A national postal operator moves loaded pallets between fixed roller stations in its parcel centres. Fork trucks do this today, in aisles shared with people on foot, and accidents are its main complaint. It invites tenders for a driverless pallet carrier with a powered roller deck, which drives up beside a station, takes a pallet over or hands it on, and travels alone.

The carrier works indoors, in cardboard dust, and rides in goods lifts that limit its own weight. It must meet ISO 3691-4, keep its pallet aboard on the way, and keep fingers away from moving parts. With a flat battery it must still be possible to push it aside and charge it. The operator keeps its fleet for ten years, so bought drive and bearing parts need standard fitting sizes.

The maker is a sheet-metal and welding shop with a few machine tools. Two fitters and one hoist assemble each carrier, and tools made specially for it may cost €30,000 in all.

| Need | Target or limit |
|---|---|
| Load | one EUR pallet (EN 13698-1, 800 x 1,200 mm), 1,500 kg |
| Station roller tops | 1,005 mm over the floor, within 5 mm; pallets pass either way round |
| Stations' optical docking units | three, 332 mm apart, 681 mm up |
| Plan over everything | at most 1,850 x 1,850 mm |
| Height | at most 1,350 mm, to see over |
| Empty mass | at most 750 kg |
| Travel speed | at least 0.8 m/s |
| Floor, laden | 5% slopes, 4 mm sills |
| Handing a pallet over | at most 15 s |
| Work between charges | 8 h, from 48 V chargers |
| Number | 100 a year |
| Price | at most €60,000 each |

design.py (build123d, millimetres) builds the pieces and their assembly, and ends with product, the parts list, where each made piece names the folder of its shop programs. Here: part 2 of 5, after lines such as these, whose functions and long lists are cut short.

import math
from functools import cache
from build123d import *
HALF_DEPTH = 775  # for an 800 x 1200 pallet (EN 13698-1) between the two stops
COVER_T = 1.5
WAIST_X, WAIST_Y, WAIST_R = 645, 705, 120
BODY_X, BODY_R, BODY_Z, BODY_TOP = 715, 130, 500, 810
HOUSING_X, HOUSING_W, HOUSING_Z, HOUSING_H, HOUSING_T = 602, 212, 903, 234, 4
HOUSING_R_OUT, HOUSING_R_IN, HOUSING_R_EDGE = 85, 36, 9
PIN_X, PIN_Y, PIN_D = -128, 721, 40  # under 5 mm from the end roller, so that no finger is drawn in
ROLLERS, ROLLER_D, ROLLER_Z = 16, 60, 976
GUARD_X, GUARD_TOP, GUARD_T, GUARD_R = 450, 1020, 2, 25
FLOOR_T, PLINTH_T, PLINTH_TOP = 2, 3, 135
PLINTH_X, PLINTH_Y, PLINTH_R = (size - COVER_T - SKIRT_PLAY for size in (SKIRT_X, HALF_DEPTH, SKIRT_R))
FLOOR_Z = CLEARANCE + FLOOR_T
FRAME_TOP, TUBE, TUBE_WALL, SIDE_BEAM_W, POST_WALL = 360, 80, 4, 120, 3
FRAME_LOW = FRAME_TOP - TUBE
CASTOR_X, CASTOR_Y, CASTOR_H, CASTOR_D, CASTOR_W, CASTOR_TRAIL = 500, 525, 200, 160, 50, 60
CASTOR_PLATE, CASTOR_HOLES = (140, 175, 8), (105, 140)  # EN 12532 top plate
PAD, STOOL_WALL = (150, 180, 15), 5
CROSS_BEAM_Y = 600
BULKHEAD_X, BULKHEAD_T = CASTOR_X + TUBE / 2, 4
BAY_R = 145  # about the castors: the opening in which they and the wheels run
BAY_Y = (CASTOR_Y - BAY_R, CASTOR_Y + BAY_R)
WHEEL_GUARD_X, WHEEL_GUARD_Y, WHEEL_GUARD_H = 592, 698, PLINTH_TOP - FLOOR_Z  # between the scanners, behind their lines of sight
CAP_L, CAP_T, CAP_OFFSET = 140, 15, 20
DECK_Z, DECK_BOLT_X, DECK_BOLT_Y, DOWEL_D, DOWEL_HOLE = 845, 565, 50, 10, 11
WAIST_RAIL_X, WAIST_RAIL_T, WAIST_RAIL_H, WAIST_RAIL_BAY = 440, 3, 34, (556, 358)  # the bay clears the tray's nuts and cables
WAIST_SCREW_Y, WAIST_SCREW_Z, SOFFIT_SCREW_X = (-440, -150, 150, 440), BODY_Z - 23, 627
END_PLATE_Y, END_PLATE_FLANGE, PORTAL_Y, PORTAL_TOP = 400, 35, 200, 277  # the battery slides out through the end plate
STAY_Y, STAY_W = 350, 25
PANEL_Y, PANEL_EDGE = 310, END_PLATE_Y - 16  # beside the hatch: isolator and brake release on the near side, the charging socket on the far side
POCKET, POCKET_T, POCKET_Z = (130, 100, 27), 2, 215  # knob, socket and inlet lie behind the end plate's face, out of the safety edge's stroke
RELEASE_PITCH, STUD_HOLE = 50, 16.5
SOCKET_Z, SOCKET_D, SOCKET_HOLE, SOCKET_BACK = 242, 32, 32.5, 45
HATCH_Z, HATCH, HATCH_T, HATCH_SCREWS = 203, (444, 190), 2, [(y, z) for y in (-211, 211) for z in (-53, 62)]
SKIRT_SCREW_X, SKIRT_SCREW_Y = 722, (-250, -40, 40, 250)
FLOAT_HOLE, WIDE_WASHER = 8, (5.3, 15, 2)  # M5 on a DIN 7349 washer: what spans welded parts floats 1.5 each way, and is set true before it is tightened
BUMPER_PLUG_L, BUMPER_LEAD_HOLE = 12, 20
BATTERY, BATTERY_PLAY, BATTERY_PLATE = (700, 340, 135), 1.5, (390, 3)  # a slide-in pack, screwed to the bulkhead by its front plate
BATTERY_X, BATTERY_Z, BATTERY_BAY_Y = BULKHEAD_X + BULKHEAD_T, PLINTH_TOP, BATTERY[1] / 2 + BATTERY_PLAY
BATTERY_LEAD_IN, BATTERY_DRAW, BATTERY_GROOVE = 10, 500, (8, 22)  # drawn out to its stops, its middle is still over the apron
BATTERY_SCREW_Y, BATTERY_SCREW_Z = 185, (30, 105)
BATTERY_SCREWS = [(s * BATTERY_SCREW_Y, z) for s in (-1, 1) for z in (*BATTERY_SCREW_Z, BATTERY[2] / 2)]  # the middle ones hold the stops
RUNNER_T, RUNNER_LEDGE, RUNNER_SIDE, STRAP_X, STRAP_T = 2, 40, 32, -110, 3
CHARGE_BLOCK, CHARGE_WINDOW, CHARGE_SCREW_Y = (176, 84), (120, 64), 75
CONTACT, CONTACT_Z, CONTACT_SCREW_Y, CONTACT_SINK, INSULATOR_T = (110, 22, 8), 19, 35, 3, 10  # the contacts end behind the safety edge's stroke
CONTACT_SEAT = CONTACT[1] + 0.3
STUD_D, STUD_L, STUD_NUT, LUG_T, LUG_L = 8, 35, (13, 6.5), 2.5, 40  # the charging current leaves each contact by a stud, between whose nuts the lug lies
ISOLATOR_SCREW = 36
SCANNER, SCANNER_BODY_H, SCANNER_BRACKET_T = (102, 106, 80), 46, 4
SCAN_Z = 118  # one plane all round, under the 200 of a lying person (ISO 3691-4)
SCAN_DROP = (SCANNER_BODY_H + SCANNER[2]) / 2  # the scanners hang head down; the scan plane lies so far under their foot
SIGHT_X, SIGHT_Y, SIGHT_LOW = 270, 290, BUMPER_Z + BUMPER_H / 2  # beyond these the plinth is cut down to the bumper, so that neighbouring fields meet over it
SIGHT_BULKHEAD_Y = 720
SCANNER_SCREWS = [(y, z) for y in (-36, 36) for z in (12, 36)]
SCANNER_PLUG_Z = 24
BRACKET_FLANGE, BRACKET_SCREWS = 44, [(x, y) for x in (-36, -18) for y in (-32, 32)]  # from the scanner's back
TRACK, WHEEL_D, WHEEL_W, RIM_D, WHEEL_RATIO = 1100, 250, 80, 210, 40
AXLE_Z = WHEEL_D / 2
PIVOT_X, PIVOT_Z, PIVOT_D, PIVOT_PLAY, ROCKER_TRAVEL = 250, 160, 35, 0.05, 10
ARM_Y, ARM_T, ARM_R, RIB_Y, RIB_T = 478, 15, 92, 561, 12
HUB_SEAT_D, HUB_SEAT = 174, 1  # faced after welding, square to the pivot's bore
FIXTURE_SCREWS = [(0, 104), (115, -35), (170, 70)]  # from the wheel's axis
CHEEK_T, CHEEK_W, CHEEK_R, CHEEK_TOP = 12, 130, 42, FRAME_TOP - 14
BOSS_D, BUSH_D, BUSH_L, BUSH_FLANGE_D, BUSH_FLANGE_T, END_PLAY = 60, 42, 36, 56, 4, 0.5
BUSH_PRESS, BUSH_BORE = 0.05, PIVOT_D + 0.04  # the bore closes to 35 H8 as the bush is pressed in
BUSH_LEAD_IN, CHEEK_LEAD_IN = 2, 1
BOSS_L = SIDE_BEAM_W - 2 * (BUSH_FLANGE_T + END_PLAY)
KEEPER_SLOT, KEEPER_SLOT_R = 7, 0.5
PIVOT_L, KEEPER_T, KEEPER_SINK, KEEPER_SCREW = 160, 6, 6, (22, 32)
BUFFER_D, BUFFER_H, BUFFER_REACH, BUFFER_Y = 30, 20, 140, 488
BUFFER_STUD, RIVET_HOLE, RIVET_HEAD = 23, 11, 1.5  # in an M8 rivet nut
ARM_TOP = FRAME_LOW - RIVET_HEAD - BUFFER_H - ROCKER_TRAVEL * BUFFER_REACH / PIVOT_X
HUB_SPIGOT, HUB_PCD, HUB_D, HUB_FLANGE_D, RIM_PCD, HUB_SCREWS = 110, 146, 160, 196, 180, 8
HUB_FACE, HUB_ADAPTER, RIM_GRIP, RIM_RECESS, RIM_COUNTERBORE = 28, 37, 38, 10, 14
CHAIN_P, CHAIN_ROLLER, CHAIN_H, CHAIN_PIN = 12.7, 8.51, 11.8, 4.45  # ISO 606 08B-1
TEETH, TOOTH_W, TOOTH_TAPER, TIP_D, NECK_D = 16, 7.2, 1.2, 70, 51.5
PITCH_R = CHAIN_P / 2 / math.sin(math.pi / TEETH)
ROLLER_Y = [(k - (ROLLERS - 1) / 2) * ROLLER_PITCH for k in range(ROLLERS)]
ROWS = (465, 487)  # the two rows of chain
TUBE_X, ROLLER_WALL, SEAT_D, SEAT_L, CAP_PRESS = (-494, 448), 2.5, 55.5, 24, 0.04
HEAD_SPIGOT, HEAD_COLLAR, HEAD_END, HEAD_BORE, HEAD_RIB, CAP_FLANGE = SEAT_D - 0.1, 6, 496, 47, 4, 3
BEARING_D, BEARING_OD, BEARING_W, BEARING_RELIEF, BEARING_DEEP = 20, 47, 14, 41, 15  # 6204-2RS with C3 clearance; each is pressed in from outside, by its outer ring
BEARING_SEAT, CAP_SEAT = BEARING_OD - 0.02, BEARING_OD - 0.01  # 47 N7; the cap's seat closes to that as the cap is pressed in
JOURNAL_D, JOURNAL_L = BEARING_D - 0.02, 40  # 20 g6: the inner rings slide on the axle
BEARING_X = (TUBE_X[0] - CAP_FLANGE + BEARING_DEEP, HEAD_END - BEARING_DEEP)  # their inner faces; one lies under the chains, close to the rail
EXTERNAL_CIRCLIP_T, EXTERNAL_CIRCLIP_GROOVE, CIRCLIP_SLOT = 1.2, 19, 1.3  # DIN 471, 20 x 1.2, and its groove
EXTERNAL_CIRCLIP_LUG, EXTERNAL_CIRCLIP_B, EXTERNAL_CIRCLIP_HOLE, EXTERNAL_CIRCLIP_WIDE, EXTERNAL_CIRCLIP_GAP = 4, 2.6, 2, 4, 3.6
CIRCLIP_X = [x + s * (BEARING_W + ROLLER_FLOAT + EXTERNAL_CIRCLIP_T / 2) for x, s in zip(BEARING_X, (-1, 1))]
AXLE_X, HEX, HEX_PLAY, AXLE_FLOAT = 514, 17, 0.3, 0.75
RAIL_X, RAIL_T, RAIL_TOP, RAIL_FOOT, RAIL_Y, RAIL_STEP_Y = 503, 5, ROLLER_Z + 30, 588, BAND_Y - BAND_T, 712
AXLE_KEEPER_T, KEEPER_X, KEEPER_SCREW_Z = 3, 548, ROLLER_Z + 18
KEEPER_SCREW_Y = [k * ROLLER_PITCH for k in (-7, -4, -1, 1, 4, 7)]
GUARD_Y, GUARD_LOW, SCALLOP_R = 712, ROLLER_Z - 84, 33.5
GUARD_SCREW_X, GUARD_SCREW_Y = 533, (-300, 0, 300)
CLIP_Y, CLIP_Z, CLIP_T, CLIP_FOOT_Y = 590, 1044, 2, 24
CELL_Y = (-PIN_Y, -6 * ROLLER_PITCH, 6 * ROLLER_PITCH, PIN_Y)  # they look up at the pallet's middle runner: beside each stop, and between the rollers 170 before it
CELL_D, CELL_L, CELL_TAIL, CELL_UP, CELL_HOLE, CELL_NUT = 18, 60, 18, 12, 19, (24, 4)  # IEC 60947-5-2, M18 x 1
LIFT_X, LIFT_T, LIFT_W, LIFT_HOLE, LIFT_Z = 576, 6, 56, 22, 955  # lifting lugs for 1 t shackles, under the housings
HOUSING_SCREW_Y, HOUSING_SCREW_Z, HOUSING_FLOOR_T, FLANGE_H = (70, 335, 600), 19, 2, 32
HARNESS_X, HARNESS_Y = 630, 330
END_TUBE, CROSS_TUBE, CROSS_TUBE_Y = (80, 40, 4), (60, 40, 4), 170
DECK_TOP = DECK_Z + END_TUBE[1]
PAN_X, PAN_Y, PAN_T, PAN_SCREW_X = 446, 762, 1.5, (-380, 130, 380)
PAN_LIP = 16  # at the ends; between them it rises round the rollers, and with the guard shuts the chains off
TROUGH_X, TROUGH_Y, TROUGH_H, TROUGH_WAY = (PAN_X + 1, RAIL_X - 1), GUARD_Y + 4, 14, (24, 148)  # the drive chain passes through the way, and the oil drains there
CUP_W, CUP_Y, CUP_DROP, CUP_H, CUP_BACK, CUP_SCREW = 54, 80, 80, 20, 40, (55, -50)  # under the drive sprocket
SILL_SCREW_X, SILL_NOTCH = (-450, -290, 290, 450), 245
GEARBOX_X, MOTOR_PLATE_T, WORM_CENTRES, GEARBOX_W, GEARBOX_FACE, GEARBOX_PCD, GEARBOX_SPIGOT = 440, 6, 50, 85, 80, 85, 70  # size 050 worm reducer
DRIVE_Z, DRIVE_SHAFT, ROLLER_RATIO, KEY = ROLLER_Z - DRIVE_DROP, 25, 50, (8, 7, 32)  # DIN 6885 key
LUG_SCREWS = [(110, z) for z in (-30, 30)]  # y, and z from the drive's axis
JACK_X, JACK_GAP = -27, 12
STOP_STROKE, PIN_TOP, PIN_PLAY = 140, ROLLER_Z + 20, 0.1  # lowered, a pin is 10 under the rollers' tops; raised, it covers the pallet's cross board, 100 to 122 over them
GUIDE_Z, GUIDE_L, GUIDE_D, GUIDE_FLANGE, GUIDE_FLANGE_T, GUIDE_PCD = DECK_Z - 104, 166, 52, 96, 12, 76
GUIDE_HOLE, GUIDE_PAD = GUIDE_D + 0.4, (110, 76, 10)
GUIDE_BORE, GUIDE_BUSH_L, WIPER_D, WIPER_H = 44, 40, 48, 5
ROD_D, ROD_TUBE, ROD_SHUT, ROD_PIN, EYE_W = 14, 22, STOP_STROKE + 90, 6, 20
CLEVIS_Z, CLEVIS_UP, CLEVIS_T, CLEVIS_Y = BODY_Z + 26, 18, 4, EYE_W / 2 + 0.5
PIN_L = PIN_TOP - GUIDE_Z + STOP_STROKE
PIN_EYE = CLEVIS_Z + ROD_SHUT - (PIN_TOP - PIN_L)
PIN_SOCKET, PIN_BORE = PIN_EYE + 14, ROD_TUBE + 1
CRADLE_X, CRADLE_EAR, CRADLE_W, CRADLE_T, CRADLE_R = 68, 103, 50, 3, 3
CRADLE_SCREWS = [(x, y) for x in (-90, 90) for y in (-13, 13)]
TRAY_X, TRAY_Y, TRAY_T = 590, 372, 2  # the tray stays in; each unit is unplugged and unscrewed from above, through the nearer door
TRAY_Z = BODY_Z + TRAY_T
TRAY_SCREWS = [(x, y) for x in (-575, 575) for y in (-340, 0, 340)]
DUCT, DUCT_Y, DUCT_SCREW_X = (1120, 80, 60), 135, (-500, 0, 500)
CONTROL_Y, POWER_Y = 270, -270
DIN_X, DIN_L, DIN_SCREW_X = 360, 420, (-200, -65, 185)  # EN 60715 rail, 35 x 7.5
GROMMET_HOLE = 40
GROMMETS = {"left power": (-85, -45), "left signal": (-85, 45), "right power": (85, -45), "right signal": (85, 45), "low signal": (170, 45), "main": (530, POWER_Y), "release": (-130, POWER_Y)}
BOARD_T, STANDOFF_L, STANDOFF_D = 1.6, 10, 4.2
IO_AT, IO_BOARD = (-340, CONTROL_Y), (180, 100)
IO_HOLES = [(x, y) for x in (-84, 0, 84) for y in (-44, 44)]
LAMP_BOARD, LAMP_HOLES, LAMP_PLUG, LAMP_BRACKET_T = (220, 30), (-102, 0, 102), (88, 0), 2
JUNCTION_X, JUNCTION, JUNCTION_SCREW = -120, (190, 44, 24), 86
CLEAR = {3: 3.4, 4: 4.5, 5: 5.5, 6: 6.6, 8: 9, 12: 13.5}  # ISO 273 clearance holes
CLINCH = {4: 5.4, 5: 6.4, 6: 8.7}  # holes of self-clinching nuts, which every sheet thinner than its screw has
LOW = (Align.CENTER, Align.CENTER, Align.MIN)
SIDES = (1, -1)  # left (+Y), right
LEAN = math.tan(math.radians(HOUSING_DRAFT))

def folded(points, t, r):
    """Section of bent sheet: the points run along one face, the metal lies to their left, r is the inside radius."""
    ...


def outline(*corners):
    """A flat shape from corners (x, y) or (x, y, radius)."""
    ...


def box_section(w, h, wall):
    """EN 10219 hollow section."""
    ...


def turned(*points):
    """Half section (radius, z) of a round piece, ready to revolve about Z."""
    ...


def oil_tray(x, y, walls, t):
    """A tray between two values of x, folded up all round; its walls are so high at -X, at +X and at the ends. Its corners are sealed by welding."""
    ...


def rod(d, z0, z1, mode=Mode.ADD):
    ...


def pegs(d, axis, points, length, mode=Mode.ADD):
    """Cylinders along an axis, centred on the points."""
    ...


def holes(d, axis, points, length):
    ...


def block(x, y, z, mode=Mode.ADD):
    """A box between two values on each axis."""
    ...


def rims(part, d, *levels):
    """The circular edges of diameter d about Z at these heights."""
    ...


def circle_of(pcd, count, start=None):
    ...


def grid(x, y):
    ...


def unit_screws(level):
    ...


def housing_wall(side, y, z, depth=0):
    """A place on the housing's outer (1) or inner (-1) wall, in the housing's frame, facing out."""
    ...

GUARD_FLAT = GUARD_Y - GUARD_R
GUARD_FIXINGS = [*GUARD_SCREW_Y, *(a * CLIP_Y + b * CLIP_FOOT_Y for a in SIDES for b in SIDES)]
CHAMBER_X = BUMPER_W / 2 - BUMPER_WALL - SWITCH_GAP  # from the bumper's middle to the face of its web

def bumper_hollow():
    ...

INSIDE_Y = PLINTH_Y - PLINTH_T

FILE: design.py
@cache
def make_bulkhead():
    tall, arch = FRAME_TOP - FLOOR_Z, FRAME_LOW - FLOOR_Z
    with BuildPart() as bulkhead:
        with BuildSketch():
            Rectangle(2 * INSIDE_Y, tall, align=(Align.CENTER, Align.MIN))
            with Locations(*[(s * CASTOR_Y, 0) for s in SIDES]):
                RectangleRounded(2 * BAY_R, 2 * arch, 15, mode=Mode.SUBTRACT)
            with Locations((0, BATTERY_Z - FLOOR_Z)):
                RectangleRounded(2 * BATTERY_BAY_Y, BATTERY[2] + BATTERY_PLAY, 2, align=(Align.CENTER, Align.MIN), mode=Mode.SUBTRACT)
                with Locations(*BATTERY_SCREWS):
                    Circle(CLINCH[6] / 2, mode=Mode.SUBTRACT)
            with Locations((0, (BATTERY_Z - FLOOR_Z) / 2)):
                SlotOverall(230, 50, mode=Mode.SUBTRACT)
            with Locations((0, arch / 2 + 5)), GridLocations(560, 0, 2, 1):
                RectangleRounded(130, arch - 55, 25, mode=Mode.SUBTRACT)
            with Locations(*[(s * (BAY_Y[1] + INSIDE_Y) / 2, arch - 50) for s in SIDES]):
                SlotOverall(120, 44, rotation=90, mode=Mode.SUBTRACT)
            with Locations(*[(s * INSIDE_Y, SIGHT_LOW - FLOOR_Z) for s in SIDES]):  # the scanners look along the flanks through these notches
                RectangleRounded(2 * (INSIDE_Y - SIGHT_BULKHEAD_Y), PLINTH_TOP - SIGHT_LOW, 8, align=(Align.CENTER, Align.MIN), mode=Mode.SUBTRACT)
            with Locations(*[(s * (WHEEL_GUARD_Y + FLOOR_T / 2), 0) for s in SIDES]):
                Rectangle(BULKHEAD_T, WHEEL_GUARD_H, mode=Mode.SUBTRACT)
        extrude(amount=BULKHEAD_T)
    return bulkhead.part


@cache
def make_cross_beam():
    with BuildPart() as beam:
        extrude(Plane.XZ * box_section(TUBE, TUBE, TUBE_WALL), CROSS_BEAM_Y, both=True)
    return beam.part


SIDE_BEAM_X = CASTOR_X - TUBE / 2
BUFFER_X = [PIVOT_X + s * BUFFER_REACH for s in SIDES]


@cache
def make_side_beam():
    """The buffers' holes are drilled for both hands."""
    with BuildPart() as beam:
        extrude(Plane.YZ * box_section(SIDE_BEAM_W, TUBE, TUBE_WALL), SIDE_BEAM_X, both=True)
        holes(RIVET_HOLE, "Z", [(x, s * (CASTOR_Y - BUFFER_Y), -TUBE / 2) for x in BUFFER_X for s in SIDES], 20)
    return beam.part


POST_L, STOOL_L = DECK_Z - CAP_T - FRAME_TOP, FRAME_LOW - CASTOR_H - PAD[2]


@cache
def make_post():
    with BuildPart() as post:
        extrude(box_section(TUBE, TUBE, POST_WALL), POST_L)
    return post.part


@cache
def make_post_cap():
    x = DECK_BOLT_X - CASTOR_X
    with BuildPart() as cap:
        with BuildSketch():
            with Locations((CAP_OFFSET, 0)):
                RectangleRounded(CAP_L, CAP_L, 10)
            Circle(15, mode=Mode.SUBTRACT)  # vents the post
        extrude(amount=CAP_T)
        holes(12, "Z", [(x, s * DECK_BOLT_Y, 0) for s in SIDES], 3 * CAP_T)
        holes(DOWEL_D, "Z", [(x, 0, 0)], 3 * CAP_T)
    return cap.part


@cache
def make_castor_stool():
    with BuildPart() as stool:
        extrude(box_section(TUBE, TUBE, STOOL_WALL), STOOL_L)
    return stool.part


@cache
def make_castor_pad():
    with BuildPart() as pad:
        with BuildSketch():
            RectangleRounded(PAD[0], PAD[1], 12)
            Circle(20, mode=Mode.SUBTRACT)
        extrude(amount=PAD[2])
        holes(12, "Z", [(x, y, 0) for x, y in grid(*CASTOR_HOLES)], 3 * PAD[2])
    return pad.part


@cache
def make_pivot_cheek():
    w, top, shoulder = CHEEK_W / 2, CHEEK_TOP - PIVOT_Z, FRAME_LOW - PIVOT_Z - 20
    with BuildPart() as cheek:
        with BuildSketch():
            add(outline((-w, top, 8), (-w, shoulder, 40), (-CHEEK_R, -CHEEK_R, 30), (CHEEK_R, -CHEEK_R, 30), (w, shoulder, 40), (w, top, 8)))
        extrude(amount=CHEEK_T)
        rod(PIVOT_D, 0, CHEEK_T, Mode.SUBTRACT)
        chamfer(rims(cheek, PIVOT_D, 0, CHEEK_T), CHEEK_LEAD_IN)
        holes(8, "Z", [(s * KEEPER_SCREW[0], KEEPER_SCREW[1], 0) for s in SIDES], 3 * CHEEK_T)
    return cheek.part


@cache
def make_waist_rail():
    """Carries tray, soffit and waist between two posts; its top is z = 0."""
    edge = WAIST_X - COVER_T
    with BuildPart() as rail:
        extrude(Plane.XZ * folded([(edge, -WAIST_RAIL_H), (edge, 0), (WAIST_RAIL_X, 0)], WAIST_RAIL_T, 3), CASTOR_Y - TUBE / 2, both=True)
        with BuildSketch():
            RectangleRounded(2 * WAIST_RAIL_BAY[0], 2 * WAIST_RAIL_BAY[1], 10)
        extrude(amount=-WAIST_RAIL_T, mode=Mode.SUBTRACT)
        holes(CLINCH[4], "X", [(edge, y, WAIST_SCREW_Z - BODY_Z) for y in WAIST_SCREW_Y], 10)
        holes(CLINCH[5], "Z", [(SOFFIT_SCREW_X, y, 0) for y in WAIST_SCREW_Y], 10)
        holes(CLINCH[5], "Z", [(x, y, 0) for x, y in TRAY_SCREWS if x > 0], 10)
    return rail.part


def end_plate_blank(near):
    """A portal behind the hatch, with a pocket's window on the side `near`; the skirt rests on its top. Its outer face is x = 0."""
    high, deep, corner = FRAME_TOP - PLINTH_TOP, -END_PLATE_FLANGE, PLINTH_T + 5
    with BuildPart() as plate:
        extrude(folded([(deep, -END_PLATE_Y), (0, -END_PLATE_Y), (0, END_PLATE_Y), (deep, END_PLATE_Y)], PLINTH_T, 3), high - corner, dir=(0, 0, 1))
        extrude(Plane.XZ * folded([(0, 0), (0, high), (deep, high)], PLINTH_T, 3), END_PLATE_Y - corner, both=True)
        with BuildSketch(Plane.YZ):
            RectangleRounded(2 * PORTAL_Y, 2 * (PORTAL_TOP - PLINTH_TOP), 5)
            with Locations((near * PANEL_Y, POCKET_Z - PLINTH_TOP)):
                RectangleRounded(*POCKET[:2], 5)
        extrude(amount=-PLINTH_T, mode=Mode.SUBTRACT)
        holes(CLINCH[5], "Z", [(SKIRT_SCREW_X - PLINTH_X, y, high) for y in SKIRT_SCREW_Y], 10)
        holes(CLINCH[5], "X", [(0, y, HATCH_Z + z - PLINTH_TOP) for y, z in HATCH_SCREWS], 10)
    return plate.part


@cache
def make_end_plate():
    """At the battery's end; it carries the isolator's pocket and the charging socket."""
    with BuildPart() as plate:
        add(end_plate_blank(-1))
        holes(SOCKET_HOLE, "X", [(0, PANEL_Y, SOCKET_Z - PLINTH_TOP)], 10)
    return plate.part


@cache
def make_rear_end_plate():
    """At the charging end; it carries the brake release's pocket."""
    return end_plate_blank(1)


@cache
def make_end_stay():
    """Ties an end plate's top to the bulkhead, which is x = 0; its top is z = 0."""
    with BuildPart() as stay:
        block((0, PLINTH_X - END_PLATE_FLANGE - BATTERY_X), (-STAY_W / 2, STAY_W / 2), (-PLINTH_T, 0))
    return stay.part


def pocket_blank():
    """Welded behind an end plate's window; its back is z = 0."""
    w, h, deep = POCKET
    return oil_tray((-w / 2 - POCKET_T, w / 2 + POCKET_T), h / 2 + POCKET_T, 3 * [deep], POCKET_T)


@cache
def make_isolator_pocket():
    with BuildPart() as pocket:
        add(pocket_blank())
        rod(32, 0, POCKET_T, Mode.SUBTRACT)
        holes(CLEAR[5], "Z", [(x, y, 0) for x, y in ISOLATOR_HOLES], 10)
    return pocket.part


@cache
def make_release_pocket():
    """Takes the socket of the brake release button and the 24 V inlet."""
    with BuildPart() as pocket:
        add(pocket_blank())
        holes(STUD_HOLE, "Z", [(s * RELEASE_PITCH / 2, 0, 0) for s in SIDES], 10)
    return pocket.part


@cache
def make_battery_rail():
    """A stepped runner between the bulkheads: it stands on the floor plate and stiffens it."""
    inner, ledge = BATTERY_BAY_Y - RUNNER_LEDGE, BATTERY_Z - FLOOR_Z
    with BuildPart() as rail:
        extrude(Plane.YZ * folded([(BATTERY_BAY_Y, ledge + RUNNER_SIDE), (BATTERY_BAY_Y, ledge), (inner, ledge), (inner, 0)], RUNNER_T, 2), BULKHEAD_X, both=True)
    return rail.part


@cache
def make_battery_strap():
    """Bridges the runners, and keeps the battery's tail down; z = 0 is their ledge."""
    y, top = BATTERY_BAY_Y + RUNNER_T, BATTERY[2] + BATTERY_PLAY
    with BuildPart() as strap:
        extrude(Plane.YZ * folded([(-y, 5), (-y, top), (y, top), (y, 5)], STRAP_T, 3), 20, both=True)
    return strap.part


@cache
def make_battery_apron():
    """Carries the runners' level on from the bulkhead, which is x = 0, to the plinth's edge; its top is z = 0."""
    y = BATTERY_BAY_Y
    with BuildPart() as apron:
        extrude(Plane.YZ * folded([(y, -25), (y, 0), (-y, 0), (-y, -25)], RUNNER_T, 2), PLINTH_X - PLINTH_T - BATTERY_X, dir=(1, 0, 0))
    return apron.part


@cache
def make_battery_stop():
    """About its screw; its tongue, at -X, stands in the battery's groove. It is taken off once a trolley is under the battery."""
    tongue, h = BATTERY[1] / 2 - BATTERY_GROOVE[0] + 1 - BATTERY_SCREW_Y, BATTERY_GROOVE[1] / 2 - 1
    with BuildPart() as stop:
        extrude(outline((tongue, -h, 2), (h, -h, 2), (h, h, 2), (tongue, h, 2)), BATTERY_PLATE[1], dir=(0, 0, 1))
        rod(CLEAR[6], 0, BATTERY_PLATE[1], Mode.SUBTRACT)
    return stop.part


@cache
def make_charge_block():
    with BuildPart() as insulator:
        with BuildSketch():
            RectangleRounded(*CHARGE_BLOCK, 5)
        extrude(amount=INSULATOR_T)
        for s in SIDES:
            block((-CHARGE_BLOCK[0], CHARGE_BLOCK[0]), (s * (CONTACT_Z - CONTACT_SEAT / 2), s * (CONTACT_Z + CONTACT_SEAT / 2)), (INSULATOR_T - CONTACT_SINK, INSULATOR_T), Mode.SUBTRACT)
        holes(CLEAR[5], "Z", [(x, y, 0) for x, y in (*CONTACT_SCREWS, *CHARGE_SCREWS)], 3 * INSULATOR_T)
        holes(CLEAR[STUD_D], "Z", [(x, y, 0) for x, y in CONTACT_STUDS], 3 * INSULATOR_T)
    return insulator.part


CONTACT_SCREWS, CHARGE_SCREWS, ISOLATOR_HOLES = grid(2 * CONTACT_SCREW_Y, 2 * CONTACT_Z), [(s * CHARGE_SCREW_Y, 0) for s in SIDES], [(s * ISOLATOR_SCREW, 0) for s in SIDES]
CONTACT_STUDS = [(0, s * CONTACT_Z) for s in SIDES]


@cache
def make_charge_contact():
    with BuildPart() as contact:
        Box(*CONTACT, align=LOW)
        holes(5, "Z", [(s * CONTACT_SCREW_Y, 0, 0) for s in SIDES], 3 * CONTACT[2])
        rod(STUD_D, 0, CONTACT[2], Mode.SUBTRACT)
    return contact.part


def hatch_blank():
    with BuildSketch() as blank:
        RectangleRounded(*HATCH, 5)
        with Locations(*HATCH_SCREWS):
            Circle(CLEAR[5] / 2, mode=Mode.SUBTRACT)
    return blank.sketch


@cache
def make_battery_hatch():
    """Battery and main fuse lie behind it."""
    with BuildPart() as hatch:
        extrude(hatch_blank(), HATCH_T)
    return hatch.part


@cache
def make_charging_hatch():
    with BuildPart() as hatch:
        extrude(hatch_blank(), HATCH_T)
        with BuildSketch():
            RectangleRounded(*CHARGE_WINDOW, 5)
        extrude(amount=HATCH_T, mode=Mode.SUBTRACT)
        holes(CLINCH[5], "Z", [(x, y, 0) for x, y in CHARGE_SCREWS], 10)
    return hatch.part


BRACKET_H = SCAN_Z + SCAN_DROP - FLOOR_Z


@cache
def make_scanner_bracket():
    """In the scanner's frame, whose back is x = 0 and foot z = 0; its flange stands on the floor plate."""
    with BuildPart() as bracket:
        extrude(Plane.XZ * folded([(0, 0), (0, BRACKET_H), (-BRACKET_FLANGE, BRACKET_H)], SCANNER_BRACKET_T, 5), 48, both=True)
        holes(CLEAR[5], "X", [(0, y, z) for y, z in SCANNER_SCREWS], 10)
        holes(20, "X", [(0, 0, SCANNER_PLUG_Z)], 10)
        holes(CLEAR[4], "Z", [(x, y, BRACKET_H) for x, y in BRACKET_SCREWS], 10)
    return bracket.part


def tray_threads():
    return [*unit_screws(TRAY_Z), *((x, s * DUCT_Y) for x in DUCT_SCREW_X for s in SIDES), *((DIN_X + x, CONTROL_Y) for x in DIN_SCREW_X)]


@cache
def make_electrics_tray():
    with BuildPart() as tray:
        extrude(Plane.YZ * folded([(-TRAY_Y, 30), (-TRAY_Y, 0), (TRAY_Y, 0), (TRAY_Y, 30)], TRAY_T, 2), TRAY_X, both=True)
        holes(CLINCH[4], "Z", [(x, y, 0) for x, y in tray_threads()], 10)
        holes(FLOAT_HOLE, "Z", [(x, y, 0) for x, y in TRAY_SCREWS], 10)
        holes(GROMMET_HOLE, "Z", [(x, y, 0) for x, y in GROMMETS.values()], 10)
        holes(STANDOFF_D, "Z", [(IO_AT[0] + x, IO_AT[1] + y, 0) for x, y in IO_HOLES], 10)
    return tray.part


@cache
def make_io_board():
    """Reads photocells and docking sensors, drives the stop actuators and the lamps; varnished against dust and damp."""
    with BuildPart() as board:
        Box(*IO_BOARD, BOARD_T, align=LOW)
        holes(3.2, "Z", [(x, y, 0) for x, y in IO_HOLES], 10)
    return board.part


@cache
def make_lamp_board():
    with BuildPart() as board:
        Box(*LAMP_BOARD, BOARD_T, align=LOW)
        holes(3.2, "Z", [(x, 0, 0) for x in LAMP_HOLES], 10)
    return board.part


# ---------------------------------------------------------------- rockers and wheels
def rocker_nose():
    """Corners of arm and rib over the castor, about the pivot."""
    pad, castor, top = CASTOR_H + PAD[2] - PIVOT_Z, CASTOR_X - PIVOT_X, ARM_TOP - PIVOT_Z
    tip = castor + 40
    return [(castor - PAD[0] / 2 - 8, pad, 30), (tip, pad), (tip, top - 12, 8), (BUFFER_REACH + 30, top, 40)]


ARM_HUB = (-PIVOT_X, AXLE_Z - PIVOT_Z)


@cache
def make_arm_plate():
    """A rocker arm without its seat: about the pivot, with the wheel's axis at -X."""
    low = ARM_HUB[1] - ARM_R
    with BuildPart() as arm:
        with BuildSketch():
            add(outline((-PIVOT_X - ARM_R, low, ARM_R), (30 - PIVOT_X, low, ARM_R), (30, -48, 60), *rocker_nose(), (-PIVOT_X - ARM_R, ARM_TOP - PIVOT_Z, ARM_R + 30)))
            Circle((BOSS_D + 0.4) / 2, mode=Mode.SUBTRACT)
        extrude(amount=ARM_T)
        with Locations(ARM_HUB):
            rod(HUB_SPIGOT, 0, ARM_T, Mode.SUBTRACT)
            holes(CLEAR[8], "Z", circle_of(HUB_PCD, HUB_SCREWS), 3 * ARM_T)
            holes(CLEAR[6], "Z", FIXTURE_SCREWS, 3 * ARM_T)  # they hold the welded rocker while it is bored
    return arm.part


@cache
def make_rocker_arm():
    """The left one: its wheel's side is -Z."""
    with BuildPart() as arm:
        add(make_arm_plate())
        with Locations(ARM_HUB):
            rod(HUB_SEAT_D, 0, HUB_SEAT, Mode.SUBTRACT)
    return arm.part


@cache
def make_rocker_arm_b():
    """The right one: its wheel's side is +Z."""
    with BuildPart() as arm:
        add(make_arm_plate())
        with Locations(ARM_HUB):
            rod(HUB_SEAT_D, ARM_T - HUB_SEAT, ARM_T, Mode.SUBTRACT)
    return arm.part


@cache
def make_rocker_rib():
    with BuildPart() as rib:
        with BuildSketch():
            add(outline((-48, -48, 48), (24, -48, 48), *rocker_nose(), (-48, ARM_TOP - PIVOT_Z - 30, 40)))
            Circle((BOSS_D + 0.4) / 2, mode=Mode.SUBTRACT)
        extrude(amount=RIB_T)
    return rib.part


@cache
def make_rocker_boss():
    with BuildPart() as boss:
        rod(BOSS_D, 0, BOSS_L)
        rod(BUSH_D, 0, BOSS_L, Mode.SUBTRACT)
        chamfer(boss.edges().filter_by(GeomType.CIRCLE), 1)
    return boss.part


@cache
def make_rocker_bush():
    """Its flange is the thrust washer; the room between a boss's two bushes is packed with grease."""
    with BuildPart() as bush:
        rod(BUSH_FLANGE_D, -BUSH_FLANGE_T, 0)
        rod(BUSH_D + BUSH_PRESS, 0, BUSH_L)
        rod(BUSH_BORE, -BUSH_FLANGE_T, BUSH_L, Mode.SUBTRACT)
        chamfer(rims(bush, BUSH_D + BUSH_PRESS, BUSH_L) + rims(bush, BUSH_BORE, BUSH_L, -BUSH_FLANGE_T), 0.8)
        chamfer(rims(bush, BUSH_FLANGE_D, -BUSH_FLANGE_T), BUSH_LEAD_IN)  # leads the rocker in between its cheeks
    return bush.part


PIVOT_IN = 2 * CHEEK_T + SIDE_BEAM_W + 2  # from the keeper's seat to the pin's inner end


@cache
def make_pivot_pin():
    """35 f7; z = 0 is the outer cheek's face, and the keeper's slot opens to +X."""
    d = PIVOT_D - PIVOT_PLAY
    with BuildPart() as pin:
        rod(d, -PIVOT_IN, PIVOT_L - PIVOT_IN)
        chamfer(pin.edges().filter_by(GeomType.CIRCLE), 1.5)
        floor = PIVOT_D / 2 - KEEPER_SINK
        extrude(Plane.XZ * outline((floor, -KEEPER_SLOT_R, KEEPER_SLOT_R), (d, -KEEPER_SLOT_R), (d, KEEPER_SLOT - KEEPER_SLOT_R), (floor, KEEPER_SLOT - KEEPER_SLOT_R, KEEPER_SLOT_R)), d, both=True, mode=Mode.SUBTRACT)
    return pin.part


@cache
def make_pin_keeper():
    low = PIVOT_D / 2 - KEEPER_SINK + 0.2
    with BuildPart() as keeper:
        extrude(outline((-36, low, 3), (36, low, 3), (36, KEEPER_SCREW[1] + 15, 6), (-36, KEEPER_SCREW[1] + 15, 6)), KEEPER_T, dir=(0, 0, 1))
        holes(CLEAR[8], "Z", [(s * KEEPER_SCREW[0], KEEPER_SCREW[1], 0) for s in SIDES], 3 * KEEPER_T)
    return keeper.part


@cache
def make_wheel_rim():
    """z = 0 seats on the reducer's hub flange."""
    top = WHEEL_W - RIM_RECESS
    with BuildPart() as rim:
        rod(RIM_D, -RIM_RECESS, top)
        rod(HUB_D, 0, top, Mode.SUBTRACT)
        rod(HUB_FLANGE_D + 2, -RIM_RECESS, 0, Mode.SUBTRACT)
        chamfer(rims(rim, HUB_D, 0, top), 1)
        with Locations(*[(x, y, top) for x, y in circle_of(RIM_PCD, HUB_SCREWS)]):
            CounterBoreHole(CLEAR[8] / 2, RIM_COUNTERBORE / 2, top - RIM_GRIP, top)
    return rim.part


@cache
def make_wheel_tread():
    """Bonded to the rim in the mould."""
    with BuildPart() as tread:
        rod(WHEEL_D, -RIM_RECESS, WHEEL_W - RIM_RECESS)
        fillet(tread.edges().filter_by(GeomType.CIRCLE), 8)
        rod(RIM_D, -RIM_RECESS, WHEEL_W - RIM_RECESS, Mode.SUBTRACT)
    return tread.part


# ---------------------------------------------------------------- deck frame
def hex_slot(way):
    """A slot for an axle's hexagon, which stands on a corner; it opens up (1) or down (-1)."""
    w = (HEX + HEX_PLAY) / 2
    tip, knee = (HEX / 2 + (0 if way > 0 else HEX_PLAY)) / math.cos(math.radians(30)), w * math.tan(math.radians(30))
    return outline((0, -way * tip), (w, -way * (tip - knee)), (w, way * 60), (-w, way * 60), (-w, -way * (tip - knee)))


@cache
def make_deck_rail():
    """The web's inner face is x = 0, the foot's underside z = 0."""
    top, step = RAIL_TOP - DECK_Z, HOUSING_Z - HOUSING_FLOOR_T - DECK_Z
    with BuildPart() as rail:
        extrude(Plane.XZ * folded([(0, top), (0, 0), (RAIL_FOOT - RAIL_X, 0)], RAIL_T, 6), RAIL_Y, both=True)
        for s in SIDES:
            block((0, RAIL_T), (s * RAIL_STEP_Y, s * RAIL_Y), (step, top), Mode.SUBTRACT)
        with BuildSketch(Plane.YZ):
            with Locations(*[(y, ROLLER_Z - DECK_Z) for y in ROLLER_Y]):
                add(hex_slot(1))
        extrude(amount=RAIL_T, mode=Mode.SUBTRACT)
        holes(5, "X", [(0, y, KEEPER_SCREW_Z - DECK_Z) for y in KEEPER_SCREW_Y], 20)
        holes(CLEAR[12], "Z", [(DECK_BOLT_X - RAIL_X, a * CASTOR_Y + b * DECK_BOLT_Y, 0) for a in SIDES for b in SIDES], 20)
        holes(DOWEL_HOLE, "Z", [(DECK_BOLT_X - RAIL_X, CASTOR_Y, 0)], 20)
    return rail.part

@cache
def make_end_tube():
    h = END_TUBE[1] / 2
    with BuildPart() as tube:
        extrude(Plane.YZ * box_section(*END_TUBE), RAIL_X, both=True)
        holes(GUIDE_HOLE, "Z", [(PIN_X, 0, 0)], 3 * h)
        rod(CELL_HOLE, -h, h, Mode.SUBTRACT)
        holes(4, "Z", [*((PIN_X + x, y, -h) for x, y in CRADLE_SCREWS), *((x, 0, -h) for x in SILL_SCREW_X)], 12)
        holes(4, "Z", [(x, 0, h) for x in PAN_SCREW_X], 12)
    return tube.part


@cache
def make_guide_pad():
    """Doubles the end tube round the stop's guide, and takes its screws."""
    with BuildPart() as pad:
        with BuildSketch():
            RectangleRounded(*GUIDE_PAD[:2], 10)
            Circle(GUIDE_HOLE / 2 + 0.3, mode=Mode.SUBTRACT)
        extrude(amount=GUIDE_PAD[2])
        holes(8, "Z", [(x, y, 0) for x, y in circle_of(GUIDE_PCD, 4)], 3 * GUIDE_PAD[2])
    return pad.part


@cache
def make_cross_tube():
    h = CROSS_TUBE[1] / 2
    with BuildPart() as tube:
        extrude(Plane.YZ * box_section(*CROSS_TUBE), RAIL_X, both=True)
        holes(4, "Z", [*((x, 0, h) for x in PAN_SCREW_X), *((JUNCTION_X + s * JUNCTION_SCREW, 0, -h) for s in SIDES)], 12)
    return tube.part


@cache
def make_motor_lug():
    """About the drive's axis; its notch takes a cross tube."""
    tube, under = CROSS_TUBE_Y - CROSS_TUBE[0] / 2, DECK_Z - DRIVE_Z
    with BuildPart() as lug:
        with BuildSketch():
            add(outline((85, -56, 8), (135, -56, 8), (tube + 52, under - 20, 10), (tube + 52, under), (tube, under), (tube, under + 32), (85, under + 32, 8)))
            with Locations(*LUG_SCREWS):
                SlotCenterToCenter(16, CLEAR[6], rotation=90, mode=Mode.SUBTRACT)
        extrude(amount=MOTOR_PLATE_T)
    return lug.part


JACK_Z = DECK_Z - JACK_GAP - DRIVE_Z


@cache
def make_motor_plate():
    """Slides on the lugs to tension the drive chain; the gearbox seats on x = 0."""
    wide, t = CROSS_TUBE_Y + 18, MOTOR_PLATE_T
    with BuildPart() as plate:
        extrude(Plane.XZ * folded([(t, -62), (t, JACK_Z), (JACK_X - 16, JACK_Z)], t, 8), wide, both=True)
        for s in SIDES:
            extrude(Plane.YZ * outline((s * 128, -62), (s * wide, -62), (s * wide, JACK_Z - 40)), t, dir=(1, 0, 0), mode=Mode.SUBTRACT)
        holes(GEARBOX_SPIGOT + 0.3, "X", [(0, 0, 0)], 3 * t)
        holes(CLEAR[8], "X", [(0, y, z) for y, z in circle_of(GEARBOX_PCD, 4)], 3 * t)
        holes(4, "X", [(0, s * CUP_SCREW[0], CUP_SCREW[1]) for s in SIDES], 3 * t)
        holes(6, "X", [(0, s * y, z) for s in SIDES for y, z in LUG_SCREWS], 3 * t)
        holes(6, "Z", [(JACK_X, s * CROSS_TUBE_Y, JACK_Z) for s in SIDES], 3 * t)
    return plate.part


@cache
def make_lifting_lug():
    """Stands on a deck rail's foot, between two deck bolts: it lifts the deck alone, or the empty robot."""
    high = LIFT_Z - DECK_Z - RAIL_T
    with BuildPart() as lug:
        with BuildSketch():
            Rectangle(LIFT_W, high, align=(Align.CENTER, Align.MIN))
            with Locations((0, high)):
                Circle(LIFT_W / 2)
                Circle(LIFT_HOLE / 2, mode=Mode.SUBTRACT)
        extrude(amount=LIFT_T)
    return lug.part


@cache
def make_housing_floor():
    """In the housing's frame: it closes the shells below, and they are screwed to its flange."""
    w, t, flange, web = HOUSING_W / 2, HOUSING_FLOOR_T, HOUSING_SCREW_Y[-1] + 40, RAIL_X + RAIL_T - HOUSING_X
    wall = w - HOUSING_T
    with BuildPart() as floor:
        with BuildSketch(Plane.XY.offset(-t)):
            add(outline((-w, -HALF_DEPTH, HOUSING_R_IN), (w, -HALF_DEPTH, HOUSING_R_OUT), (w, HALF_DEPTH, HOUSING_R_OUT), (-w, HALF_DEPTH, HOUSING_R_IN)))
            with Locations((web - w / 2, 0)):
                Rectangle(w, 2 * RAIL_STEP_Y + 1, mode=Mode.SUBTRACT)
            with Locations((wall - 7 + w / 2, 0)):
                Rectangle(w, 2 * flange + 6, mode=Mode.SUBTRACT)  # relief of the flange
            with Locations(*[(DECK_BOLT_X - HOUSING_X, a * CASTOR_Y + b * DECK_BOLT_Y) for a in SIDES for b in SIDES]):
                Circle(16, mode=Mode.SUBTRACT)  # the key reaches the deck bolts
            with Locations(*[(LIFT_X + LIFT_T / 2 - HOUSING_X, s * CASTOR_Y) for s in SIDES]):
                RectangleRounded(LIFT_T + 2, LIFT_W + 2, 1, mode=Mode.SUBTRACT)
            with Locations(*[(HARNESS_X - HOUSING_X, s * HARNESS_Y) for s in SIDES]):
                Circle(GROMMET_HOLE / 2, mode=Mode.SUBTRACT)
        extrude(amount=t)
        extrude(Plane.XZ * folded([(wall - 20, -t), (wall + t * LEAN, -t), (wall - FLANGE_H * LEAN, FLANGE_H)], t, 2), flange, both=True)
        with Locations(*[housing_wall(1, s * y, HOUSING_SCREW_Z, HOUSING_T) for s in SIDES for y in HOUSING_SCREW_Y]):
            Cylinder(CLINCH[5] / 2, 10, mode=Mode.SUBTRACT)
    return floor.part


@cache
def make_drip_pan():
    with BuildPart() as pan:
        side = ROLLER_Z - DECK_TOP
        extrude(Plane.XZ * folded([(-PAN_X, side), (-PAN_X, 0), (PAN_X, 0), (PAN_X, side)], PAN_T, 2), PAN_Y, both=True)
        for s in SIDES:
            block((-PAN_X, PAN_X), (s * GUARD_Y, s * PAN_Y), (PAN_LIP, side), Mode.SUBTRACT)
        holes(2 * SCALLOP_R, "X", [(0, y, side) for y in ROLLER_Y], 3 * PAN_X)
        with BuildSketch():
            with Locations(*[(PIN_X, s * PAN_Y) for s in SIDES]):
                RectangleRounded(GUIDE_PAD[0] + 14, 2 * (PAN_Y - PIN_Y) + GUIDE_FLANGE + 14, 12)
        extrude(amount=PAN_T, mode=Mode.SUBTRACT)
        holes(CLEAR[4], "Z", [(x, y, 0) for x, y in PAN_SCREWS], 10)
        holes(CELL_HOLE, "Z", [(0, y, 0) for y in CELL_Y], 10)
    return pan.part


@cache
def make_chain_trough():
    """Lies under both rows of chain, from the pan to the rail."""
    with BuildPart() as trough:
        add(oil_tray(TROUGH_X, TROUGH_Y, 3 * [TROUGH_H], PAN_T))
        with BuildSketch():
            with Locations((ROWS[0], 0)):
                RectangleRounded(*TROUGH_WAY, 5)
        extrude(amount=PAN_T, mode=Mode.SUBTRACT)
    return trough.part


@cache
def make_oil_cup():
    """Takes what drips from the trough and the drive chain; x = 0 lies on the motor plate."""
    with BuildPart() as cup:
        add(oil_tray((0, CUP_W), CUP_Y, (CUP_BACK, CUP_H, CUP_H), PAN_T))
        holes(CLEAR[4], "X", [(0, s * CUP_SCREW[0], CUP_SCREW[1] + CUP_DROP) for s in SIDES], 10)
    return cup.part


PAN_SCREWS = [(x, s * y) for x in PAN_SCREW_X for s in SIDES for y in (PIN_Y, CROSS_TUBE_Y)]


@cache
def make_axle_keeper():
    """Holds the axles down and carries the guard; x = 0 lies on the rail, z = 0 at the axles."""
    top, seat = GUARD_TOP - GUARD_T - ROLLER_Z, RAIL_X + RAIL_T
    with BuildPart() as keeper:
        extrude(Plane.XZ * folded([(KEEPER_X - seat, top), (0, top), (0, -2)], AXLE_KEEPER_T, 3), GUARD_FLAT, both=True)
        with BuildSketch(Plane.YZ):
            with Locations(*[(y, 0) for y in ROLLER_Y]):
                add(hex_slot(-1))
        extrude(amount=AXLE_KEEPER_T, mode=Mode.SUBTRACT)
        holes(CLEAR[5], "X", [(0, y, KEEPER_SCREW_Z - ROLLER_Z) for y in KEEPER_SCREW_Y], 10)
        holes(CLINCH[5], "Z", [(GUARD_SCREW_X - seat, y, top) for y in GUARD_FIXINGS], 10)
    return keeper.part


@cache
def make_housing_clip():
    """In the housing's frame, about its own middle: it holds the shell's inner wall."""
    foot, top, wall = GUARD_TOP - HOUSING_Z, CLIP_Z - HOUSING_Z + 14, HOUSING_T - HOUSING_W / 2
    with BuildPart() as clip:
        extrude(Plane.XZ * folded([(wall + top * LEAN, top), (wall + foot * LEAN, foot), (KEEPER_X - HOUSING_X, foot)], CLIP_T, 2), CLIP_FOOT_Y + 11, both=True)
        holes(CLEAR[5], "Z", [(GUARD_SCREW_X - HOUSING_X, s * CLIP_FOOT_Y, foot) for s in SIDES], 10)
        with Locations(housing_wall(-1, 0, CLIP_Z - HOUSING_Z, HOUSING_T)):
            Cylinder(CLINCH[5] / 2, 10, mode=Mode.SUBTRACT)
    return clip.part


# ---------------------------------------------------------------- rollers; z is the distance across the deck from its middle
@cache
def make_roller_tube():
    with BuildPart() as tube:
        rod(ROLLER_D, *TUBE_X)
        rod(ROLLER_D - 2 * ROLLER_WALL, *TUBE_X, Mode.SUBTRACT)
        rod(SEAT_D, TUBE_X[0], TUBE_X[0] + SEAT_L + 1, Mode.SUBTRACT)
        rod(SEAT_D, TUBE_X[1] - SEAT_L - 1, TUBE_X[1], Mode.SUBTRACT)
        chamfer(rims(tube, SEAT_D, *TUBE_X), 0.4)
    return tube.part


SEAT_R, FLANK_R, SEAT_HALF = 0.505 * CHAIN_ROLLER + 0.05, 0.12 * CHAIN_ROLLER * (TEETH + 2), math.radians(65 - 45 / TEETH)  # ISO 606 tooth gap


def gap_side(inset=0):
    """Upper side of the gap on +X, so far inside it: the seat's floor, its end, a point on the flank, and the flank's end beyond the tips."""
    way = Vector(-math.cos(SEAT_HALF), math.sin(SEAT_HALF))
    centre = Vector(PITCH_R, 0) + way * (SEAT_R + FLANK_R)
    return [Vector(PITCH_R - SEAT_R + inset, 0), *(centre - way.rotate(Axis.Z, turn) * (FLANK_R + inset) for turn in (0, 11, 22))]


def tooth_gaps():
    floor, end, on, tip = gap_side()
    under = lambda p: (p.X, -p.Y)
    with BuildSketch() as gap:
        with BuildLine():
            ThreePointArc(end, floor, under(end))
            ThreePointArc(under(end), under(on), under(tip))
            Polyline(under(tip), (TIP_D, 0), tip)
            ThreePointArc(tip, on, end)
        make_face()
    with BuildSketch() as gaps:
        with PolarLocations(0, TEETH):
            add(gap.sketch)
    return gaps.sketch


def tooth_row(z, neck=NECK_D):
    """Half section of a row of teeth, in the direction of +Z."""
    w, tip = TOOTH_W / 2, TIP_D / 2
    return [(neck / 2, z - w), (tip - 6, z - w), (tip, z - w + TOOTH_TAPER), (tip, z + w - TOOTH_TAPER), (tip - 6, z + w), (neck / 2, z + w)]


@cache
def make_roller_sprocket():
    """Twin sprocket with the seat of a 6204 bearing, 47 N7; z = 0 is the tube's end."""
    spigot, seat, end = HEAD_SPIGOT, BEARING_X[1] - TUBE_X[1], HEAD_END - TUBE_X[1]
    with BuildPart() as head:
        revolve(turned((0, -SEAT_L), (spigot / 2, -SEAT_L), (spigot / 2, 0), (ROLLER_D / 2, 0), (ROLLER_D / 2, HEAD_COLLAR), (NECK_D / 2, HEAD_COLLAR),
                       *tooth_row(ROWS[0] - TUBE_X[1]), *tooth_row(ROWS[1] - TUBE_X[1]), (NECK_D / 2, end), (0, end)), Axis.Z)
        rod(BEARING_RELIEF, -SEAT_L, end, Mode.SUBTRACT)
        rod(HEAD_BORE, -SEAT_L, seat - HEAD_RIB, Mode.SUBTRACT)
        rod(BEARING_SEAT, seat, end, Mode.SUBTRACT)
        chamfer(rims(head, spigot, -SEAT_L) + rims(head, BEARING_SEAT, end), 0.8)
        extrude(Plane.XY.offset(HEAD_COLLAR + 1) * tooth_gaps(), end, dir=(0, 0, 1), mode=Mode.SUBTRACT)
    return head.part


@cache
def make_roller_cap():
    """Pressed into the tube, with the seat of a 6204 bearing, 47 N7; z = 0 is the tube's end."""
    with BuildPart() as cap:
        rod(ROLLER_D - 1, -CAP_FLANGE, 0)
        rod(SEAT_D + CAP_PRESS, 0, SEAT_L)
        rod(BEARING_RELIEF, -CAP_FLANGE, SEAT_L, Mode.SUBTRACT)
        rod(CAP_SEAT, -CAP_FLANGE, BEARING_DEEP - CAP_FLANGE, Mode.SUBTRACT)
        chamfer(rims(cap, SEAT_D + CAP_PRESS, SEAT_L) + rims(cap, CAP_SEAT, -CAP_FLANGE), 0.8)
    return cap.part


@cache
def make_roller_axle():
    with BuildPart() as axle:
        rod(JOURNAL_D, -AXLE_X, AXLE_X)
        rod(BEARING_D, JOURNAL_L - AXLE_X, AXLE_X - JOURNAL_L)
        chamfer(rims(axle, JOURNAL_D, -AXLE_X, AXLE_X), 0.8)
        for z in CIRCLIP_X:
            add(make_ring(EXTERNAL_CIRCLIP_GROOVE, BEARING_D + 1, z - CIRCLIP_SLOT / 2, z + CIRCLIP_SLOT / 2), mode=Mode.SUBTRACT)
        with BuildSketch(*[Plane.XY.offset(s * (RAIL_X - AXLE_FLOAT + 10) - 10) for s in SIDES]):  # 17 hexagon, with a corner on X
            Circle(BEARING_D)
            RegularPolygon(HEX / 2, 6, major_radius=False, mode=Mode.SUBTRACT)
        extrude(amount=20, mode=Mode.SUBTRACT)
    return axle.part


# ---------------------------------------------------------------- stops
@cache
def make_stop_pin():
    """Ground under size for its hard chrome; it slides down over the actuator's tube."""
    with BuildPart() as pin:
        rod(PIN_D - PIN_PLAY, 0, PIN_L)
        chamfer(pin.edges().filter_by(GeomType.CIRCLE), 2)
        rod(PIN_BORE, 0, PIN_SOCKET, Mode.SUBTRACT)
        holes(ROD_PIN, "X", [(0, 0, PIN_EYE)], 2 * PIN_D)  # where the pallet's push strains it least
    return pin.part


GUIDE_SEAT = GUIDE_L - GUIDE_FLANGE_T


@cache
def make_stop_guide():
    with BuildPart() as guide:
        rod(GUIDE_D, 0, GUIDE_L)
        rod(GUIDE_FLANGE, GUIDE_SEAT, GUIDE_L)
        rod(GUIDE_BORE, 0, GUIDE_L, Mode.SUBTRACT)
        rod(WIPER_D, GUIDE_L - WIPER_H, GUIDE_L, Mode.SUBTRACT)
        chamfer(rims(guide, GUIDE_D, 0) + rims(guide, GUIDE_BORE, 0, GUIDE_L - WIPER_H), 0.8)
        holes(CLEAR[8], "Z", [(x, y, GUIDE_SEAT) for x, y in circle_of(GUIDE_PCD, 4)], 2 * GUIDE_FLANGE_T)
    return guide.part


CRADLE_DEEP = DECK_Z - CLEVIS_Z + CLEVIS_UP


@cache
def make_actuator_cradle():
    """Hangs under an end tube, whose underside is z = 0."""
    with BuildPart() as cradle:
        extrude(Plane.XZ * folded([(CRADLE_EAR, 0), (CRADLE_X, 0), (CRADLE_X, -CRADLE_DEEP), (-CRADLE_X, -CRADLE_DEEP), (-CRADLE_X, 0), (-CRADLE_EAR, 0)], CRADLE_T, CRADLE_R), CRADLE_W / 2, both=True)
        holes(CLEAR[4], "Z", [(x, y, 0) for x, y in CRADLE_SCREWS], 10)
    return cradle.part


@cache
def make_clevis_lug():
    with BuildPart() as lug:
        extrude(outline((-15, -CLEVIS_UP), (15, -CLEVIS_UP), (11, 11, 9), (-11, 11, 9)), CLEVIS_T, dir=(0, 0, 1))
        rod(ROD_PIN + 0.3, 0, CLEVIS_T, Mode.SUBTRACT)
    return lug.part


# ---------------------------------------------------------------- standard parts
HEADS = {"ISO4762": {3: (5.5, 3), 4: (7, 4), 5: (8.5, 5), 6: (10, 6), 8: (13, 8), 12: (18, 12)}, "ISO7380": {3: (5.7, 1.65), 4: (7.6, 2.2), 5: (9.5, 2.75), 6: (10.5, 3.3), 8: (14, 4.4)}, "ISO4017": {6: (10, 4)}}
PITCH = {3: 0.5, 4: 0.7, 5: 0.8, 6: 1, 8: 1.25, 12: 1.75, 16: 1.5, 18: 1, 22: 1.5, 32: 1.5}


@cache
def make_screw(standard, d, length):
    with BuildPart() as screw:
        rod(d, -length, 0)
        if standard == "ISO4026":
            top, key = 0, d / 2
        else:
            across, top = HEADS[standard][d]
            key = 0.8 * d if standard == "ISO4762" else 0.62 * d
        if standard == "ISO4762":
            rod(across, 0, top)
        elif standard == "ISO7380":
            revolve(turned((0, 0), (across / 2, 0), (across / 2, 0.15 * top), (0.42 * across, 0.6 * top), (0.25 * across, top), (0, top)), Axis.Z)
        with BuildSketch(Plane.XY.offset(top)):
            RegularPolygon((across if standard == "ISO4017" else key) / 2, 6, major_radius=False)
        extrude(amount=-(top if standard == "ISO4017" else 0.6 * top or key), mode=Mode.ADD if standard == "ISO4017" else Mode.SUBTRACT)
    return screw.part


@cache
def make_nut(d, across, high):
    with BuildPart() as nut:
        with BuildSketch():
            RegularPolygon(across / 2, 6, major_radius=False)
            Circle(d / 2, mode=Mode.SUBTRACT)
        extrude(amount=high)
    return nut.part


@cache
def make_lock_nut(d, across, high, over):
    with BuildPart() as nut:
        add(make_nut(d, across, high))
        revolve(turned((d / 2, high), (0.47 * across, high), (0.4 * across, over), (d / 2, over)), Axis.Z)
    return nut.part


@cache
def make_clinch_nut(d):
    across, high = {4: (7.9, 2), 5: (8.7, 2), 6: (11, 4)}[d]
    with BuildPart() as nut:
        rod(across, 0, high)
        rod(CLINCH[d], -0.9, 0)
        rod(d, -0.9, high, Mode.SUBTRACT)
    return nut.part


@cache
def make_rivet_nut():
    """M8, as set in the side beam's wall, whose outer face is z = 0."""
    with BuildPart() as nut:
        rod(16, 0, RIVET_HEAD)
        rod(RIVET_HOLE, -15.4, 0)
        rod(14.8, -TUBE_WALL - 1.9, -TUBE_WALL)
        rod(8, -15.4, RIVET_HEAD, Mode.SUBTRACT)
        rod(9, -7.4, RIVET_HEAD, Mode.SUBTRACT)
    return nut.part


@cache
def make_ring(bore, outside, z0, z1):
    """Washers, bearing rings, plain bushes, seals and standoffs."""
    with BuildPart() as ring:
        rod(outside, z0, z1)
        rod(bore, z0, z1, Mode.SUBTRACT)
    return ring.part


@cache
def make_external_circlip_ring():
    inner = EXTERNAL_CIRCLIP_GROOVE / 2  # it sits on the groove's floor
    across = EXTERNAL_CIRCLIP_GAP / 2 + EXTERNAL_CIRCLIP_WIDE / 2  # from the middle to a plier hole
    with BuildPart() as ring:
        with BuildSketch() as flat:
            with Locations((0, 0.2 * EXTERNAL_CIRCLIP_B)):
                Circle(inner + 0.8 * EXTERNAL_CIRCLIP_B)  # off centre: the ring thins towards its lugs
            with Locations((-across, -0.6 * inner), (across, -0.6 * inner)):
                Rectangle(EXTERNAL_CIRCLIP_WIDE, inner + EXTERNAL_CIRCLIP_LUG, align=(Align.CENTER, Align.MAX))
            Circle(inner + EXTERNAL_CIRCLIP_LUG, mode=Mode.INTERSECT)
            Circle(inner, mode=Mode.SUBTRACT)
            Rectangle(EXTERNAL_CIRCLIP_GAP, inner + 2 * EXTERNAL_CIRCLIP_LUG, align=(Align.CENTER, Align.MAX), mode=Mode.SUBTRACT)
            fillet(flat.vertices(), 0.15 * EXTERNAL_CIRCLIP_B)
            down = math.sqrt((inner + EXTERNAL_CIRCLIP_LUG - EXTERNAL_CIRCLIP_HOLE) ** 2 - across**2)
            with Locations((-across, -down), (across, -down)):
                Circle(EXTERNAL_CIRCLIP_HOLE / 2, mode=Mode.SUBTRACT)  # for the pliers
        extrude(amount=EXTERNAL_CIRCLIP_T)
    return ring.part


@cache
def make_charge_lug():
    """Its barrel points to +X."""
    with BuildPart() as lug:
        rod(15, 0, LUG_T)
        block((0, 20), (-4, 4), (0, LUG_T))
        pegs(9, "X", [(LUG_L - 12, 0, 4.5)], 24)
        rod(STUD_D + 0.4, 0, LUG_T, Mode.SUBTRACT)
    return lug.part


@cache
def make_dowel(d, length):
    with BuildPart() as dowel:
        rod(d, 0, length)
        chamfer(dowel.edges().filter_by(GeomType.CIRCLE), 0.6)
    return dowel.part


@cache
def make_key():
    with BuildPart() as key:
        with BuildSketch():
            SlotOverall(KEY[2], KEY[0])
        extrude(amount=KEY[1])
    return key.part


@cache
def make_grommet(hole, panel):
    """A snap bushing: two fingers, cut free of its sleeve, catch under the panel."""
    r, catch = hole / 2, -panel - 0.1
    with BuildPart() as grommet:
        rod(hole + 6, 0, 2)
        rod(hole - 0.1, -11, 0)
        for s in SIDES:
            extrude(Plane.XZ * outline((s * (r - 1), catch), (s * (r + 0.45), catch), (s * (r - 0.3), catch - 5), (s * (r - 1), catch - 5)), 3, both=True)
            block((-r - 1, r + 1), (s * 3, s * 4), (-10, 0), Mode.SUBTRACT)
        block((-r - 1, r + 1), (-4, 4), (-0.8, 0), Mode.SUBTRACT)
        rod(hole - 2.5, -11, 2, Mode.SUBTRACT)
        fillet(rims(grommet, hole - 2.5, 2), 1)
    return grommet.part


@cache
def make_bumper_plug():
    """Closes the far end of a safety edge's chamber."""
    with BuildPart() as end:
        extrude(Plane.XZ * bumper_hollow(), BUMPER_PLUG_L / 2, both=True)
        split(bisect_by=Plane.YZ.offset(CHAMBER_X))
    return end.part


@cache
def make_buffer_stud():
    with BuildPart() as stud:
        rod(BUFFER_D, 0, 2)
        rod(8, -BUFFER_STUD, 0)
    return stud.part


@cache
def make_buffer_rubber():
    with BuildPart() as rubber:
        rod(BUFFER_D, 2, BUFFER_H)
        fillet(rims(rubber, BUFFER_D, BUFFER_H), 4)
    return rubber.part


# ---------------------------------------------------------------- bought castors and drives
@cache
def make_castor_plate():
    with BuildPart() as plate:
        with BuildSketch():
            RectangleRounded(*CASTOR_PLATE[:2], 15)
            with GridLocations(*CASTOR_HOLES, 2, 2):
                Circle(CLEAR[12] / 2, mode=Mode.SUBTRACT)
        extrude(amount=-CASTOR_PLATE[2])
        rod(104, -18, 0)  # upper race
        rod(20, -32, 0)  # king pin
        rod(34, -35, -30.2)
    return plate.part


CASTOR_AXLE = (-CASTOR_TRAIL, 0, CASTOR_D / 2 - CASTOR_H)
